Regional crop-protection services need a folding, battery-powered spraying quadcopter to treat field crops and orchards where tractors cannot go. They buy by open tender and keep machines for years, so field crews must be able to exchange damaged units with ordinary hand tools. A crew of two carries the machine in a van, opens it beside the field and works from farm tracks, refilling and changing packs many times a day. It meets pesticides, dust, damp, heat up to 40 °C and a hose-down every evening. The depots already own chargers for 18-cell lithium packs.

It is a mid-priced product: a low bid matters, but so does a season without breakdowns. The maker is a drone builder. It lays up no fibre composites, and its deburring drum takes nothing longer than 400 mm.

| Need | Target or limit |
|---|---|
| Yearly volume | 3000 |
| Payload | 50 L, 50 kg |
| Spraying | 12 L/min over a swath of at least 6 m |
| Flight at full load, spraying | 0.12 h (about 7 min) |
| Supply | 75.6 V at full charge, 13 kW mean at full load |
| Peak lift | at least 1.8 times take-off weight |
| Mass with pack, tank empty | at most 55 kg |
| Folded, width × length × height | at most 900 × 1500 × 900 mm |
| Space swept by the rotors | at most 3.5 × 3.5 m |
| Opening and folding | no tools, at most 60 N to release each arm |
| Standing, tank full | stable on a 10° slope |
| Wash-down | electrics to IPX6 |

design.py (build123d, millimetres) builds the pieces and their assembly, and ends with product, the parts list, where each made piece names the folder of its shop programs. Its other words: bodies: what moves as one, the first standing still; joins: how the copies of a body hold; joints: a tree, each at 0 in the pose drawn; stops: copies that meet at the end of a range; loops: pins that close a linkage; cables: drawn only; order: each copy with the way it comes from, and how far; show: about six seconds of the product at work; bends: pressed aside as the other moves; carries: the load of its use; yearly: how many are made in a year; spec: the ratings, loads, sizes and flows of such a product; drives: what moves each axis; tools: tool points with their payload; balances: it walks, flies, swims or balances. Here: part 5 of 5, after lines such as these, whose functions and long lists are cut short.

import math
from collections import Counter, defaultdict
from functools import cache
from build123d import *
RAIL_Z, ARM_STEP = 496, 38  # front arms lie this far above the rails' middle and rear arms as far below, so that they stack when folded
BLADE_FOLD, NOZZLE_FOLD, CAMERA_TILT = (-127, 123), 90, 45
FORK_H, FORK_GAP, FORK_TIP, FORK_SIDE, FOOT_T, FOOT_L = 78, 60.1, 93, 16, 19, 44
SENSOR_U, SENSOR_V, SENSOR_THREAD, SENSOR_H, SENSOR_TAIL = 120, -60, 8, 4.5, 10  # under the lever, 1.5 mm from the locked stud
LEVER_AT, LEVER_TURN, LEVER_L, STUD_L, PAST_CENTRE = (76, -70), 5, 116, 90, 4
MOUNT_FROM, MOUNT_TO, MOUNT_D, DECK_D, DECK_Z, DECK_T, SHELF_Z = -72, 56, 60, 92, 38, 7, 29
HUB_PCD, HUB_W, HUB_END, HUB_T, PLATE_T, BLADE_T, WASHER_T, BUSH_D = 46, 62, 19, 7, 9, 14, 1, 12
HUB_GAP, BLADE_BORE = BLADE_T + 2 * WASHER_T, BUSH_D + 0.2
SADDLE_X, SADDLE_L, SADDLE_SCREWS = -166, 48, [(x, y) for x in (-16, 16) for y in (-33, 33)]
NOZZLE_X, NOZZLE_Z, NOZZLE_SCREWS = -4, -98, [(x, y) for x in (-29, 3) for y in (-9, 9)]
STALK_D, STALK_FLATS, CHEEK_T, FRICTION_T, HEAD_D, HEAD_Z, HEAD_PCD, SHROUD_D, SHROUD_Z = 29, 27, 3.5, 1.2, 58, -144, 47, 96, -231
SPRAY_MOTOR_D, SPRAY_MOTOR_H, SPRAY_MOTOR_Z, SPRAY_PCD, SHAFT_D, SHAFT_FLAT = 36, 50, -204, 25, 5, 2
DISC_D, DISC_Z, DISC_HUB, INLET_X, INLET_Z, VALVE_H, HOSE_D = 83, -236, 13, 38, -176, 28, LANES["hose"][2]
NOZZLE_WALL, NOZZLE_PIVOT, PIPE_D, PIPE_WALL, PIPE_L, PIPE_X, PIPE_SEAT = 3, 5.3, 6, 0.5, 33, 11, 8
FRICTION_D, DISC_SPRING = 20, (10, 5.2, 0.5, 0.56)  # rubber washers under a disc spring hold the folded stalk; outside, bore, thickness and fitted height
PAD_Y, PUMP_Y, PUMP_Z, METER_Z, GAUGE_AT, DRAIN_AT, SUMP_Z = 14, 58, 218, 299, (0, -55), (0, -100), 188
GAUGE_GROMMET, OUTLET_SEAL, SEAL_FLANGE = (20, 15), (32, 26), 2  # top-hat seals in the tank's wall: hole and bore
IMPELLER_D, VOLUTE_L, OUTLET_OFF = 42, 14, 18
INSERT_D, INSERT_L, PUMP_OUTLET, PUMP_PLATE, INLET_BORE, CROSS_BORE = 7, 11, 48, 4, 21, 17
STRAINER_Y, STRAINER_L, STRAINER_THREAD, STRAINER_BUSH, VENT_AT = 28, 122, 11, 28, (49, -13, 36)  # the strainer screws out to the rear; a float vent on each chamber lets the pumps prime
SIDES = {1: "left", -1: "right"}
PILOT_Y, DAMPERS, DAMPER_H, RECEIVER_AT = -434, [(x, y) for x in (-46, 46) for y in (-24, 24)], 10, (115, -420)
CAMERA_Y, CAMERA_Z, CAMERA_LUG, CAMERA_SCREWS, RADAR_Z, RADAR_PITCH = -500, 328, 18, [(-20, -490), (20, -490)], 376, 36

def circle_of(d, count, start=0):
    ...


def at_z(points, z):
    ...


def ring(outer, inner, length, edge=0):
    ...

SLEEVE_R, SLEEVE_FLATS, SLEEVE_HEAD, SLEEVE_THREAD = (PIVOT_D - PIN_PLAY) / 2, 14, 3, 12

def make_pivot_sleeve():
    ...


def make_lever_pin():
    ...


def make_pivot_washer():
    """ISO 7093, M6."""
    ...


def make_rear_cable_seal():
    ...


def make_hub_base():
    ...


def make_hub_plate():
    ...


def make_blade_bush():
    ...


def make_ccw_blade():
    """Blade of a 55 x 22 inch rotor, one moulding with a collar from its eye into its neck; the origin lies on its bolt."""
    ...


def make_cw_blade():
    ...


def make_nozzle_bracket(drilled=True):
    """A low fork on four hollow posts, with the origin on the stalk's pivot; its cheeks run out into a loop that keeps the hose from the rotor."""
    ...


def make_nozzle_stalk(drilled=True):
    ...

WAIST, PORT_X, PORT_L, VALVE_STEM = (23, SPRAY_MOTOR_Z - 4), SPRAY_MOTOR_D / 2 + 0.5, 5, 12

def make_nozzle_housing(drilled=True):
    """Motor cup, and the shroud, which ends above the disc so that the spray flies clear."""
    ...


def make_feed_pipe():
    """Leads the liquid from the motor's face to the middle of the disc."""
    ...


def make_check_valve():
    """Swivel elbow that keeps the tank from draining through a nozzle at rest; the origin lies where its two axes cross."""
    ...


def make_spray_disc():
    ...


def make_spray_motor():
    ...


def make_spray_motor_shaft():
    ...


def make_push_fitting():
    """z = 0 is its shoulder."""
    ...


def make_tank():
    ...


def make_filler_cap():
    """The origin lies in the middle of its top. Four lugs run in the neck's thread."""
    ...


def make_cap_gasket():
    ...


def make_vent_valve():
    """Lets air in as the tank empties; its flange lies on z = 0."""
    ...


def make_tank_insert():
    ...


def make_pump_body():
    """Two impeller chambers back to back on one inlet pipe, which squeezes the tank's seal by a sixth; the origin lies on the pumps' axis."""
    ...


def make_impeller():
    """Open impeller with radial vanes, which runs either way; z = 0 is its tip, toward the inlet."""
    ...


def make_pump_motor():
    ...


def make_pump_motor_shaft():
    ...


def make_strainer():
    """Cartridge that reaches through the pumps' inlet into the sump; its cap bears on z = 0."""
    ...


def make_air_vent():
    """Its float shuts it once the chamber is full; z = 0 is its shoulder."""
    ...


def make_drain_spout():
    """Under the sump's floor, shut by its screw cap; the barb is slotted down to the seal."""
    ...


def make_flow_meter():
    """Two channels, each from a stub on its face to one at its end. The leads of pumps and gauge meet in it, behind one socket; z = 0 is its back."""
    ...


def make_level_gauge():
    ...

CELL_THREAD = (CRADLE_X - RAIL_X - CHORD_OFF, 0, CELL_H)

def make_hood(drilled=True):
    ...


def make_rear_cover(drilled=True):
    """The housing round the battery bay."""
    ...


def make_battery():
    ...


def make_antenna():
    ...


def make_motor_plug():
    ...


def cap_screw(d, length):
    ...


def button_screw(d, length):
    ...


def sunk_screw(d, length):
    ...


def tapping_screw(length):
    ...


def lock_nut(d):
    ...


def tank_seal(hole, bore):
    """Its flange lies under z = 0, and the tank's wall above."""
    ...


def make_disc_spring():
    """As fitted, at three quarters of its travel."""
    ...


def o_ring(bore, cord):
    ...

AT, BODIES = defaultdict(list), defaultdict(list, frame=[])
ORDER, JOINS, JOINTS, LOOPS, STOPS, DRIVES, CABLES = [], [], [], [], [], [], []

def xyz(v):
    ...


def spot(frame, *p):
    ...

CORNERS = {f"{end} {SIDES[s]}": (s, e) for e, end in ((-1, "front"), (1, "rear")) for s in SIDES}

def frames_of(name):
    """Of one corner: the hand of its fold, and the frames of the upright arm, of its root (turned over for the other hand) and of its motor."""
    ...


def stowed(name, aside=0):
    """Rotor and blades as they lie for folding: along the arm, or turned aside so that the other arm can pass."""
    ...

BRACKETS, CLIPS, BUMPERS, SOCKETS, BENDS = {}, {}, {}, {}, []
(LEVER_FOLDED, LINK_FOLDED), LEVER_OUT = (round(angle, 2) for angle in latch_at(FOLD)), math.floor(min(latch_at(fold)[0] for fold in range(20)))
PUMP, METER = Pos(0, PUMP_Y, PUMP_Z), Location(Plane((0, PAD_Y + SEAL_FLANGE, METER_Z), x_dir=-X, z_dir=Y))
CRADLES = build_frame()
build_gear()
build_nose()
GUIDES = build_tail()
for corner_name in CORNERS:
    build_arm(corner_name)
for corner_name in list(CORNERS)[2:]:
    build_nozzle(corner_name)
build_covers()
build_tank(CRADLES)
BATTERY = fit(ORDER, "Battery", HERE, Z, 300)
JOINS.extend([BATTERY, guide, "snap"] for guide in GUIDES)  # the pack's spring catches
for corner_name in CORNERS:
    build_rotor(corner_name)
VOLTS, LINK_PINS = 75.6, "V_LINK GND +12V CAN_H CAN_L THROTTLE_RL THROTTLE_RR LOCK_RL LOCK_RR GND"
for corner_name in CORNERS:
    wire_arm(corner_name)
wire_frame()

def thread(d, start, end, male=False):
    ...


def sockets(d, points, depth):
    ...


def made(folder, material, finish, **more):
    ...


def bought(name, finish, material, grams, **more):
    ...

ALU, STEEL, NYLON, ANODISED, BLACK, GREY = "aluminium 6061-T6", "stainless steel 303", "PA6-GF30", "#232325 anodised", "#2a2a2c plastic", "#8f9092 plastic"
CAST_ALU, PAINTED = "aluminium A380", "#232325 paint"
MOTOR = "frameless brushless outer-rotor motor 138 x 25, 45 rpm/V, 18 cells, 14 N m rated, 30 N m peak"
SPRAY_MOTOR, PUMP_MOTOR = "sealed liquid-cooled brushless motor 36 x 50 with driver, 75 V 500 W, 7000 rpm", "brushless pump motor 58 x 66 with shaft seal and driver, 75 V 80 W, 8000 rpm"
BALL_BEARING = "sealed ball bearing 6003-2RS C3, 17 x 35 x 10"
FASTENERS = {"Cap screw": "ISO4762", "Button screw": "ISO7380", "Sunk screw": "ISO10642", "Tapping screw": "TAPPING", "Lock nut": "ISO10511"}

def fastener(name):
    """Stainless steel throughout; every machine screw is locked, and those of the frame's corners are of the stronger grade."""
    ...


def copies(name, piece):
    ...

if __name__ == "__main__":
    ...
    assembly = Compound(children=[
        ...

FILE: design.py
        *copies("Lever pin", make_lever_pin()),  # Lever pin
        *copies("Pivot sleeve", make_pivot_sleeve()),  # Pivot sleeve
        *copies("Pivot washer", make_pivot_washer()),  # Pivot washer
        *copies("Rear cable seal", make_rear_cable_seal()),  # Rear cable seal
        *copies("Nozzle bracket", make_nozzle_bracket()),  # Nozzle bracket
        *copies("Nozzle housing", make_nozzle_housing()),  # Nozzle housing
        *copies("Spray motor", make_spray_motor()),  # Spray motor
        *copies("Spray motor shaft", make_spray_motor_shaft()),  # Spray motor shaft
        *copies("Feed pipe", make_feed_pipe()),  # Feed pipe
        *copies("Spray disc", make_spray_disc()),  # Spray disc
        *copies("Check valve", make_check_valve()),  # Check valve
        *copies("Nozzle stalk", make_nozzle_stalk()),  # Nozzle stalk
        *copies("Nozzle washer", ring(FRICTION_D, NOZZLE_PIVOT, FRICTION_T + 0.3)),  # Nozzle washer
        *copies("Plain washer", ring(10, 5.3, 1)),  # Plain washer
        *copies("Disc spring", make_disc_spring()),  # Disc spring
        *copies("Motor plug", make_motor_plug()),  # Motor plug
        *copies("Rear cover", make_rear_cover()),  # Rear cover
        *copies("Antenna", make_antenna()),  # Antenna
        *copies("Hood", make_hood()),  # Hood
        *copies("Tank", make_tank()),  # Tank
        *copies("Tank insert", make_tank_insert()),  # Tank insert
        *copies("Gauge grommet", tank_seal(*GAUGE_GROMMET)),  # Gauge grommet
        *copies("Level gauge", make_level_gauge()),  # Level gauge
        *copies("Pump body", make_pump_body()),  # Pump body
        *copies("Strainer", make_strainer()),  # Strainer
        *copies("Strainer bush", ring(STRAINER_BUSH, 24, STRAINER_THREAD)),  # Strainer bush
        *copies("Outlet seal", tank_seal(*OUTLET_SEAL)),  # Outlet seal
        *copies("Drain spout", make_drain_spout()),  # Drain spout
        *copies("Air vent", make_air_vent()),  # Air vent
        *copies("Push fitting", make_push_fitting()),  # Push fitting
        *copies("Pump O-ring", o_ring(50, 2)),  # Pump O-ring
        *copies("Pump motor", make_pump_motor()),  # Pump motor
        *copies("Pump motor shaft", make_pump_motor_shaft()),  # Pump motor shaft
        *copies("Impeller", make_impeller()),  # Impeller
        *copies("Flow meter", make_flow_meter()),  # Flow meter
        *copies("Filler cap", make_filler_cap()),  # Filler cap
        *copies("Cap gasket", make_cap_gasket()),  # Cap gasket
        *copies("Vent valve", make_vent_valve()),  # Vent valve
        *copies("Battery", make_battery()),  # Battery
        *copies("Hub base", make_hub_base()),  # Hub base
        *copies("Blade bush", make_blade_bush()),  # Blade bush
        *copies("Blade washer", ring(34, BLADE_BORE, WASHER_T)),  # Blade washer
        *copies("CW blade", make_cw_blade()),  # CW blade

        *copies("Hub plate", make_hub_plate()),  # Hub plate
        *copies("CCW blade", make_ccw_blade()),  # CCW blade
        *copies("Button screw M3x20", button_screw(3, 20)),  # Button screw M3x20
        *copies("Button screw M3x6", button_screw(3, 6)),  # Button screw M3x6
        *copies("Button screw M3x8", button_screw(3, 8)),  # Button screw M3x8
        *copies("Button screw M4x10", button_screw(4, 10)),  # Button screw M4x10
        *copies("Button screw M4x12", button_screw(4, 12)),  # Button screw M4x12
        *copies("Button screw M4x30", button_screw(4, 30)),  # Button screw M4x30
        *copies("Button screw M4x35", button_screw(4, 35)),  # Button screw M4x35
        *copies("Button screw M4x40", button_screw(4, 40)),  # Button screw M4x40
        *copies("Button screw M4x8", button_screw(4, 8)),  # Button screw M4x8
        *copies("Button screw M5x45", button_screw(5, 45)),  # Button screw M5x45
        *copies("Button screw M5x8", button_screw(5, 8)),  # Button screw M5x8
        *copies("Button screw M6x12", button_screw(6, 12)),  # Button screw M6x12
        *copies("Button screw M6x40", button_screw(6, 40)),  # Button screw M6x40
        *copies("Cap screw M3x10", cap_screw(3, 10)),  # Cap screw M3x10
        *copies("Cap screw M3x12", cap_screw(3, 12)),  # Cap screw M3x12
        *copies("Cap screw M3x8", cap_screw(3, 8)),  # Cap screw M3x8
        *copies("Cap screw M4x12", cap_screw(4, 12)),  # Cap screw M4x12
        *copies("Cap screw M4x16", cap_screw(4, 16)),  # Cap screw M4x16
        *copies("Cap screw M4x30", cap_screw(4, 30)),  # Cap screw M4x30
        *copies("Cap screw M4x35", cap_screw(4, 35)),  # Cap screw M4x35
        *copies("Cap screw M5x45", cap_screw(5, 45)),  # Cap screw M5x45
        *copies("Cap screw M6x55", cap_screw(6, 55)),  # Cap screw M6x55
        *copies("Cap screw M8x40", cap_screw(8, 40)),  # Cap screw M8x40
        *copies("Lock nut M4", lock_nut(4)),  # Lock nut M4
        *copies("Lock nut M5", lock_nut(5)),  # Lock nut M5
        *copies("Lock nut M8", lock_nut(8)),  # Lock nut M8
        *copies("Sunk screw M4x8", sunk_screw(4, 8)),  # Sunk screw M4x8
        *copies("Tapping screw 2.9x13", tapping_screw(13)),  # Tapping screw 2.9x13
    ])

WORKING = {f"rotor {name}": -frames_of(name)[0] * 1080 for name in CORNERS} | {joint: s * 1440 for s, side in SIDES.items() for joint in (f"disc rear {side}", f"impeller {side}")}
NOZZLES = [frames_of(f"rear {side}")[3] * Pos(NOZZLE_X, 0, NOZZLE_Z) for side in SIDES.values()]


def after_work(end, aside=0):
    return {joint: at + WORKING.get(joint, 0) for side in SIDES.values() for joint, at in stowed(f"{end} {side}", aside).items()}


product = {
    "name": "Folding 50-litre spraying quadcopter",
    "yearly": 3000,
    "pieces": {
        "Left rail": made("left_rail", "aluminium 6063-T6", ANODISED),
        "Right rail": made("right_rail", "aluminium 6063-T6", ANODISED),
        "Cross beam": made("cross_beam", "aluminium 6063-T6", ANODISED),
        "Beam stub": made("beam_stub", "aluminium 6063-T6", ANODISED),
        "Foot dowel": made("foot_dowel", STEEL, "stainless steel"),
        "Left hinge bracket": made("left_hinge_bracket", CAST_ALU, PAINTED),
        "Right hinge bracket": made("right_hinge_bracket", CAST_ALU, PAINTED),
        "Arm clip": made("arm_clip", NYLON, BLACK),
        "Arm root": made("arm_root", CAST_ALU, PAINTED),
        "Latch lever": made("latch_lever", CAST_ALU, PAINTED),
        "Pivot sleeve": made("pivot_sleeve", "alloy steel 42CrMo4", "nickel", threads=sockets(6, [(0, 0, -FORK_H)], SLEEVE_THREAD)),
        "Arm pin": made("arm_pin", STEEL, "stainless steel"),
        "Lever pin": made("lever_pin", STEEL, "stainless steel"),
        "Front cable seal": made("front_cable_seal", "rubber EPDM", "black rubber"),
        "Rear cable seal": made("rear_cable_seal", "rubber EPDM", "black rubber"),
        "Motor mount": made("motor_mount", CAST_ALU, PAINTED),
        "Controller saddle": made("controller_saddle", NYLON, BLACK),
        "Stator carrier": made("stator_carrier", ALU, ANODISED),
        "Rotor bell": made("rotor_bell", ALU, ANODISED),
        "Rotor shaft": made("rotor_shaft", STEEL, "stainless steel"),
        "Bearing spacer": made("bearing_spacer", ALU, "aluminium"),
        "Shaft retainer": made("shaft_retainer", "stainless steel 304", "stainless steel"),
        "Hub base": made("hub_base", ALU, ANODISED),
        "Hub plate": made("hub_plate", ALU, ANODISED),
        "Blade bush": made("blade_bush", STEEL, "stainless steel"),
        "CCW blade": made("ccw_blade", NYLON, "#38383a plastic"),
        "CW blade": made("cw_blade", NYLON, "#38383a plastic"),
        "Nozzle bracket": made("nozzle_bracket", NYLON, BLACK),
        "Nozzle stalk": made("nozzle_stalk", NYLON, BLACK),
        "Nozzle housing": made("nozzle_housing", NYLON, BLACK),
        "Feed pipe": made("feed_pipe", "stainless steel 316", "stainless steel"),
        "Spray disc": made("spray_disc", NYLON, BLACK),
        "Left skid": made("left_skid", "aluminium 6063-T6", "#303032 paint"),
        "Right skid": made("right_skid", "aluminium 6063-T6", "#303032 paint"),
        "Leg mount": made("leg_mount", ALU, ANODISED),
        "Crossbar": made("crossbar", "aluminium 6063-T6", "#303032 paint"),
        "Tee half": made("tee_half", NYLON, BLACK),
        "Tee cap": made("tee_cap", NYLON, BLACK),
        "Foot sleeve": made("foot_sleeve", "rubber EPDM", "black rubber"),
        "Tank": made("tank", "HDPE", "#f1f1f1 plastic"),
        "Filler cap": made("filler_cap", "PP", BLACK),
        "Cap gasket": made("cap_gasket", "foam", "black rubber"),  # closed-cell EPDM
        "Tank cradle": made("tank_cradle", "aluminium 5052-H32", ANODISED),
        "Pump body": made("pump_body", NYLON, BLACK),
        "Impeller": made("impeller", NYLON, BLACK),
        "Hood": made("hood", "ASA", "#a6a7a9 plastic"),
        "Nose tray": made("nose_tray", "aluminium 5052-H32", ANODISED),
        "Nose stay": made("nose_stay", "aluminium 5052-H32", ANODISED),
        "Rear tray": made("rear_tray", "aluminium 5052-H32", ANODISED),
        "Radar bracket": made("radar_bracket", "aluminium 5052-H32", ANODISED),
        "Rear cover": made("rear_cover", "ASA", GREY),
        "Battery guide": made("battery_guide", NYLON, BLACK),
        "Camera bracket": made("camera_bracket", NYLON, BLACK),
        "Power board": made("power_board", "FR4", "black plastic"),
        "Signal board": made("signal_board", "FR4", "green plastic"),
        "Bus bar": made("bus_bar", "copper", "tin"),
        "Power lid": made("power_lid", "PC-ABS V0", BLACK),
        "Signal lid": made("signal_lid", "PC-ABS V0", BLACK),
        "Power rim gasket": made("power_rim_gasket", "foam", "black rubber"),
        "Signal rim gasket": made("signal_rim_gasket", "foam", "black rubber"),
        "Power socket gasket": made("power_socket_gasket", "foam", "black rubber"),
        "Signal socket gasket": made("signal_socket_gasket", "foam", "black rubber"),
        "Arm tube": bought("roll-wrapped carbon fibre tube 50 x 46, cut and drilled", "#3a3a3c plastic", "carbon fibre", 380),
        "Stator": bought(MOTOR, "copper", "electrical steel", 1300),
        "Magnet ring": bought(MOTOR, "#1c1c1e paint", "steel", 410),
        "Bearing outer ring": bought(BALL_BEARING, "steel", "bearing steel", 26),
        "Bearing inner ring": bought(BALL_BEARING, "steel", "bearing steel", 13),
        "Wave washer": bought("wave spring washer for a 35 mm bearing, 34.5 x 28 x 0.4, 3 high when free, 120 N as fitted", "steel", "spring steel", 1, flexible=True),
        "Dowel pin": {"bought": "ISO2338 5x16", "finish": "stainless steel"},
        "Pivot bush": bought("flanged composite bush 10 x 12 x 9, flange 18", "steel", "steel", 3.4),
        "Stop pad": bought("polyurethane rubber pad 21 x 6, 90 Shore A", "black rubber", "rubber", 2.5),
        "Lead grommet": bought("split saddle grommet for a 30 mm hole in a 50 mm tube, bore 26", "black rubber", "rubber EPDM", 5),
        "Motor controller": bought("potted field-oriented motor controller, 18 cells, 80 V 150 A, PWM and CAN", "#1c1c1e paint", "aluminium", 480,
                                   threads=sockets(3, [(SADDLE_X + x, y, SHELF_Z) for x, y in SADDLE_SCREWS], 8)),
        "Arm lamp": bought("LED navigation lamp 12 V 3 W for a 50 mm tube", "clear", "PC", 45),
        "Latch stud": bought("hexagon standoff M4 x 90, male and female, 6 across flats", "stainless steel", "stainless steel", 21,
                             threads=[thread(4, (0, 0, 0), (0, 0, -6), True), *sockets(4, [(0, 0, STUD_L)], -9)]),
        "Clip bumper": bought("push-in rubber bumper, head 10 x 3.3, for an 8 mm hole", "black rubber", "rubber EPDM", 0.7),
        "Gauge grommet": bought("top-hat tank seal for a 20 mm hole in a 3 mm wall, bore 15", "black rubber", "rubber EPDM", 2),
        "Outlet seal": bought("top-hat tank seal for a 32 mm hole in a 3 mm wall, bore 26", "black rubber", "rubber EPDM", 3),
        "Grommet": bought("push-in rubber bushing for an 18 mm hole, bore 15", "black rubber", "rubber EPDM", 0.7),
        "Vent valve": bought("push-in duckbill vent valve for a 4 mm hole", "black rubber", "rubber FKM", 0.3),
        "Pivot washer": bought("large washer ISO7093 M6, 18 x 1.6, A2", "stainless steel", "stainless steel", 2.8),
        "Foot washer": bought("large washer ISO7093 M6, 18 x 1.6, A2", "stainless steel", "stainless steel", 2.8),
        "Plain washer": {"bought": "ISO7089 M5", "finish": "stainless steel"},
        "Sealing washer": {"bought": "NYLON M3"},
        "Disc spring": bought("disc spring DIN 2093 A, 10 x 5.2 x 0.5, 325 N", "stainless steel", "stainless steel", 0.22, flexible=True),
        "Blade washer": bought("PTFE friction washer 12 x 34 x 1", "black plastic", "PTFE", 2),
        "Nozzle washer": bought("rubber friction washer 5.3 x 20 x 1.5", "black rubber", "rubber NBR", 0.6),
        "Arm sensor": bought("inductive proximity switch M6, 2 mm range on any metal, 12 V, with a moulded cable relief", "black plastic", "brass", 4, threads=[thread(6, (0, 0, 0), (0, 0, -SENSOR_THREAD), True)]),
        "Spray motor": bought(SPRAY_MOTOR, "aluminium", "aluminium", 150,
                              threads=[*sockets(3, at_z(circle_of(SPRAY_PCD, 2, 90), 0), 6), thread(10, *((PORT_X - x, 0, INLET_Z - SPRAY_MOTOR_Z) for x in (0, PORT_L + 2)))]),
        "Spray motor shaft": bought(SPRAY_MOTOR, "stainless steel", "stainless steel", 10, threads=sockets(3, [(0, 0, DISC_Z + 3 - SPRAY_MOTOR_Z)], 8)),
        "Pump motor": bought(PUMP_MOTOR, BLACK, "aluminium", 320),
        "Pump motor shaft": bought(PUMP_MOTOR, "stainless steel", "stainless steel", 6, threads=sockets(3, [(0, 0, 6 - VOLUTE_L)], 8)),
        "Push fitting": bought("push-in fitting for 10 mm hose, with a 10 mm spigot", BLACK, "PA12", 5),
        "Check valve": bought("swivel elbow with anti-drip check valve, opens at 0.2 bar, M10x1 with seal to 10 mm hose", BLACK, "PP", 12,
                              threads=[thread(10, (PORT_X - INLET_X, 0, 0), (PORT_X - INLET_X - PORT_L, 0, 0), True)]),
        "Air vent": bought("automatic float air vent with a 10 mm spigot, 4 bar", BLACK, "PA12", 6),
        "Strainer bush": bought("threaded bush M24x1.5, 28 x 11", BLACK, "PA12", 2, threads=sockets(24, [(0, 0, 0)], STRAINER_THREAD)),
        "Drain spout": bought("push-in drain spout with a barbed 16 mm stem and a sealed screw cap", BLACK, "PP", 7),
        "Pump O-ring": {"bought": "ORING 50x2"},
        "Strainer": bought("strainer cartridge 19 x 122, 50 mesh, on a sealed screw cap M24x1.5", BLACK, "PP", 18, threads=[thread(24, (0, 0, 0), (0, 0, 2 - STRAINER_THREAD), True)]),
        "Tank insert": bought("knurled closed-end heat-set insert M4 x 11 with a collar", "stainless steel", "stainless steel 316", 3.5, threads=sockets(4, [(0, 0, SEAL_FLANGE)], -INSERT_L)),
        "Flow meter": bought("two-channel electromagnetic flow meter with push-in ports and a sealed junction, 12 V, 20 L/min, CAN", BLACK, "PP", 140),
        "Level gauge": bought("push-in liquid level sensor with a barbed 16 mm stem, 12 V", BLACK, "PP", 20),
        "Load cell": bought("compression load cell 50 kg", "aluminium", "aluminium", 22, threads=sockets(4, [CELL_THREAD], -8)),
        "Battery": bought("lithium battery pack, 18 cells, 66.6 V 30 Ah, with protection, thermistors, fuse, pre-charge and power switch", "#2e2e30 plastic", "lithium cells", 13500),
        "Battery socket": bought("blade battery connector, 100 V 400 A, 600 A for 30 s", BLACK, "PA6-GF30", 120),
        "Motor socket": bought("sealed keyed two-pole board socket with 6 mm bullets, IP67, 70 A, 150 A peak", "orange plastic", "PA6", 14),
        "Motor plug": bought("sealed keyed two-pole plug with 6 mm bullets, IP67, 70 A, 150 A peak", "orange plastic", "PA6", 12),
        "Power terminal": bought("sealed copper board terminal with crimped lug and boot, 400 A, 600 A for 30 s", BLACK, "copper", 40),
        "Board socket": bought("sealed round board socket, ten ways, coded, IP67, 125 V 5 A a pin", BLACK, "PA6", 3.5),
        "Lead plug": bought("sealed round latching plug, ten ways, coded, IP67, 125 V 5 A a pin", BLACK, "PA6", 2.5),
        "Flight controller": bought("agricultural flight controller with RTK receiver, 12 to 80 V 6 W", "#303032 paint", "aluminium", 170),
        "Receiver": bought("radio and video link receiver, 12 V 4 W", BLACK, "ABS", 45),
        "Damper": bought("rubber buffer 10 x 10, M3 male and female", "black rubber", "rubber", 2, threads=[thread(3, (0, 0, 0), (0, 0, -4), True), *sockets(3, [(0, 0, DAMPER_H)], -4.5)]),
        "Clinch standoff": {"bought": "STANDOFF M3x10", "finish": "stainless steel"},
        "Clinch nut": {"bought": "CLINCH M3", "finish": "stainless steel"},
        "Camera": bought("pilot's camera with two LED lamps, 12 V 6 W", BLACK, "aluminium", 110),
        "Radar": bought("77 GHz radar, 12 V 2 W, CAN", "#4a4a4c plastic", "PBT", 90, threads=sockets(3, [(s * RADAR_PITCH / 2, 0, 0) for s in (-1, 1)], 7)),
        "Antenna": bought("RTK helix antenna", GREY, "ASA", 28, threads=sockets(4, [(0, 0, 0)], 9)),
        **{name: fastener(name) for name in AT if name.rpartition(" ")[0] in FASTENERS},
    },
    "bodies": BODIES,
    "joins": JOINS,
    "joints": JOINTS,
    "loops": LOOPS,
    "stops": STOPS,
    "bends": BENDS,
    "drives": DRIVES,
    "tools": [{"on": "Tank-1", "at": [0, -120, RAIL_Z], "payload_kg": 50}],  # the middle of the liquid
    "balances": True,
    "carries": [{"on": ["Tank-1"], "newtons": 490}],
    # Rails. Pack: 18 cells, 66.6 V (75.6 full), 195 A in hover while spraying and 580 A for seconds, through its own switch, fuse and pre-charge, the blade socket and two 35 mm2 silicone leads
    # to the power board's 45 mm2 bus bars. 75 V from the power board: four motor controllers (10 AWG, as are their phase leads; 45 A each in hover, 140 A for seconds) and, each behind a fuse that
    # breaks 1500 A at 250 V DC, two spray motors (7 A at most, nozzle leads), the pumps (1.4 A each, tank lead) and the signal board (link lead).
    # Liquid runs from the sump through strainer, pumps, flow meter, 10 x 7.5 hoses, check valves and spray motors to the discs.
    # 12 V 1 A from each of the signal board's two step-downs: one for camera and receiver; one for the front radar, the arm sensors, the load cells' amplifier and, back along the link lead, rear radars,
    # flow meter and level gauge. The flight controller takes 75 V and sends throttle and CAN by the pilot lead; spray and pump motors are on CAN.
    # Each motor controller feeds its stator by three phase leads and its lamp, and takes throttle and CAN by the signal lead. The motors have no brake or encoder.
    # There is no stop button: the radio disarms the drives, and the pack's switch cuts all.
    "cables": CABLES,
    "order": ORDER,
    "show": [
        {"move": {**WORKING, "camera tilt": 30}, "seconds": 3, "steady": True},
        {"move": {**after_work("front"), **after_work("rear", -90), "camera tilt": 0, **{f"nozzle rear {side}": NOZZLE_FOLD for side in SIDES.values()}}, "seconds": 1},
        {"move": {f"link front {side}": LINK_FOLDED for side in SIDES.values()}, "seconds": 1.3},
        {"move": {**after_work("rear"), **{f"link rear {side}": LINK_FOLDED for side in SIDES.values()}}, "seconds": 1.3},
    ],
    "spec": {"grams": 48500, "volts": VOLTS, "watts": 13000, "run_hours": 0.12,  # 35 kg empty and a 13.5 kg battery
             "loads": [{"on": f"Hub plate-{k}", "newtons": 490, "way": [0, 0, 1]} for k in range(1, len(CORNERS) + 1)],  # a rotor's peak thrust
             "flows": [{"of": "water", "bar": 1.3, "in": [0, PAD_Y + 10, PUMP_Z + 5], "out": xyz(spot(PUMP, s * PUMP_OUTLET, OUTLET_OFF, 48)), "bore": 6} for s in SIDES]
             + [{"of": "water", "bar": 1.3, "in": xyz(spot(head, INLET_X, 0, INLET_Z + VALVE_H - 3)), "out": xyz(spot(head, PIPE_X, 0, SPRAY_MOTOR_Z + PIPE_SEAT - PIPE_L + 3)), "bore": 4} for head in NOZZLES]},
}
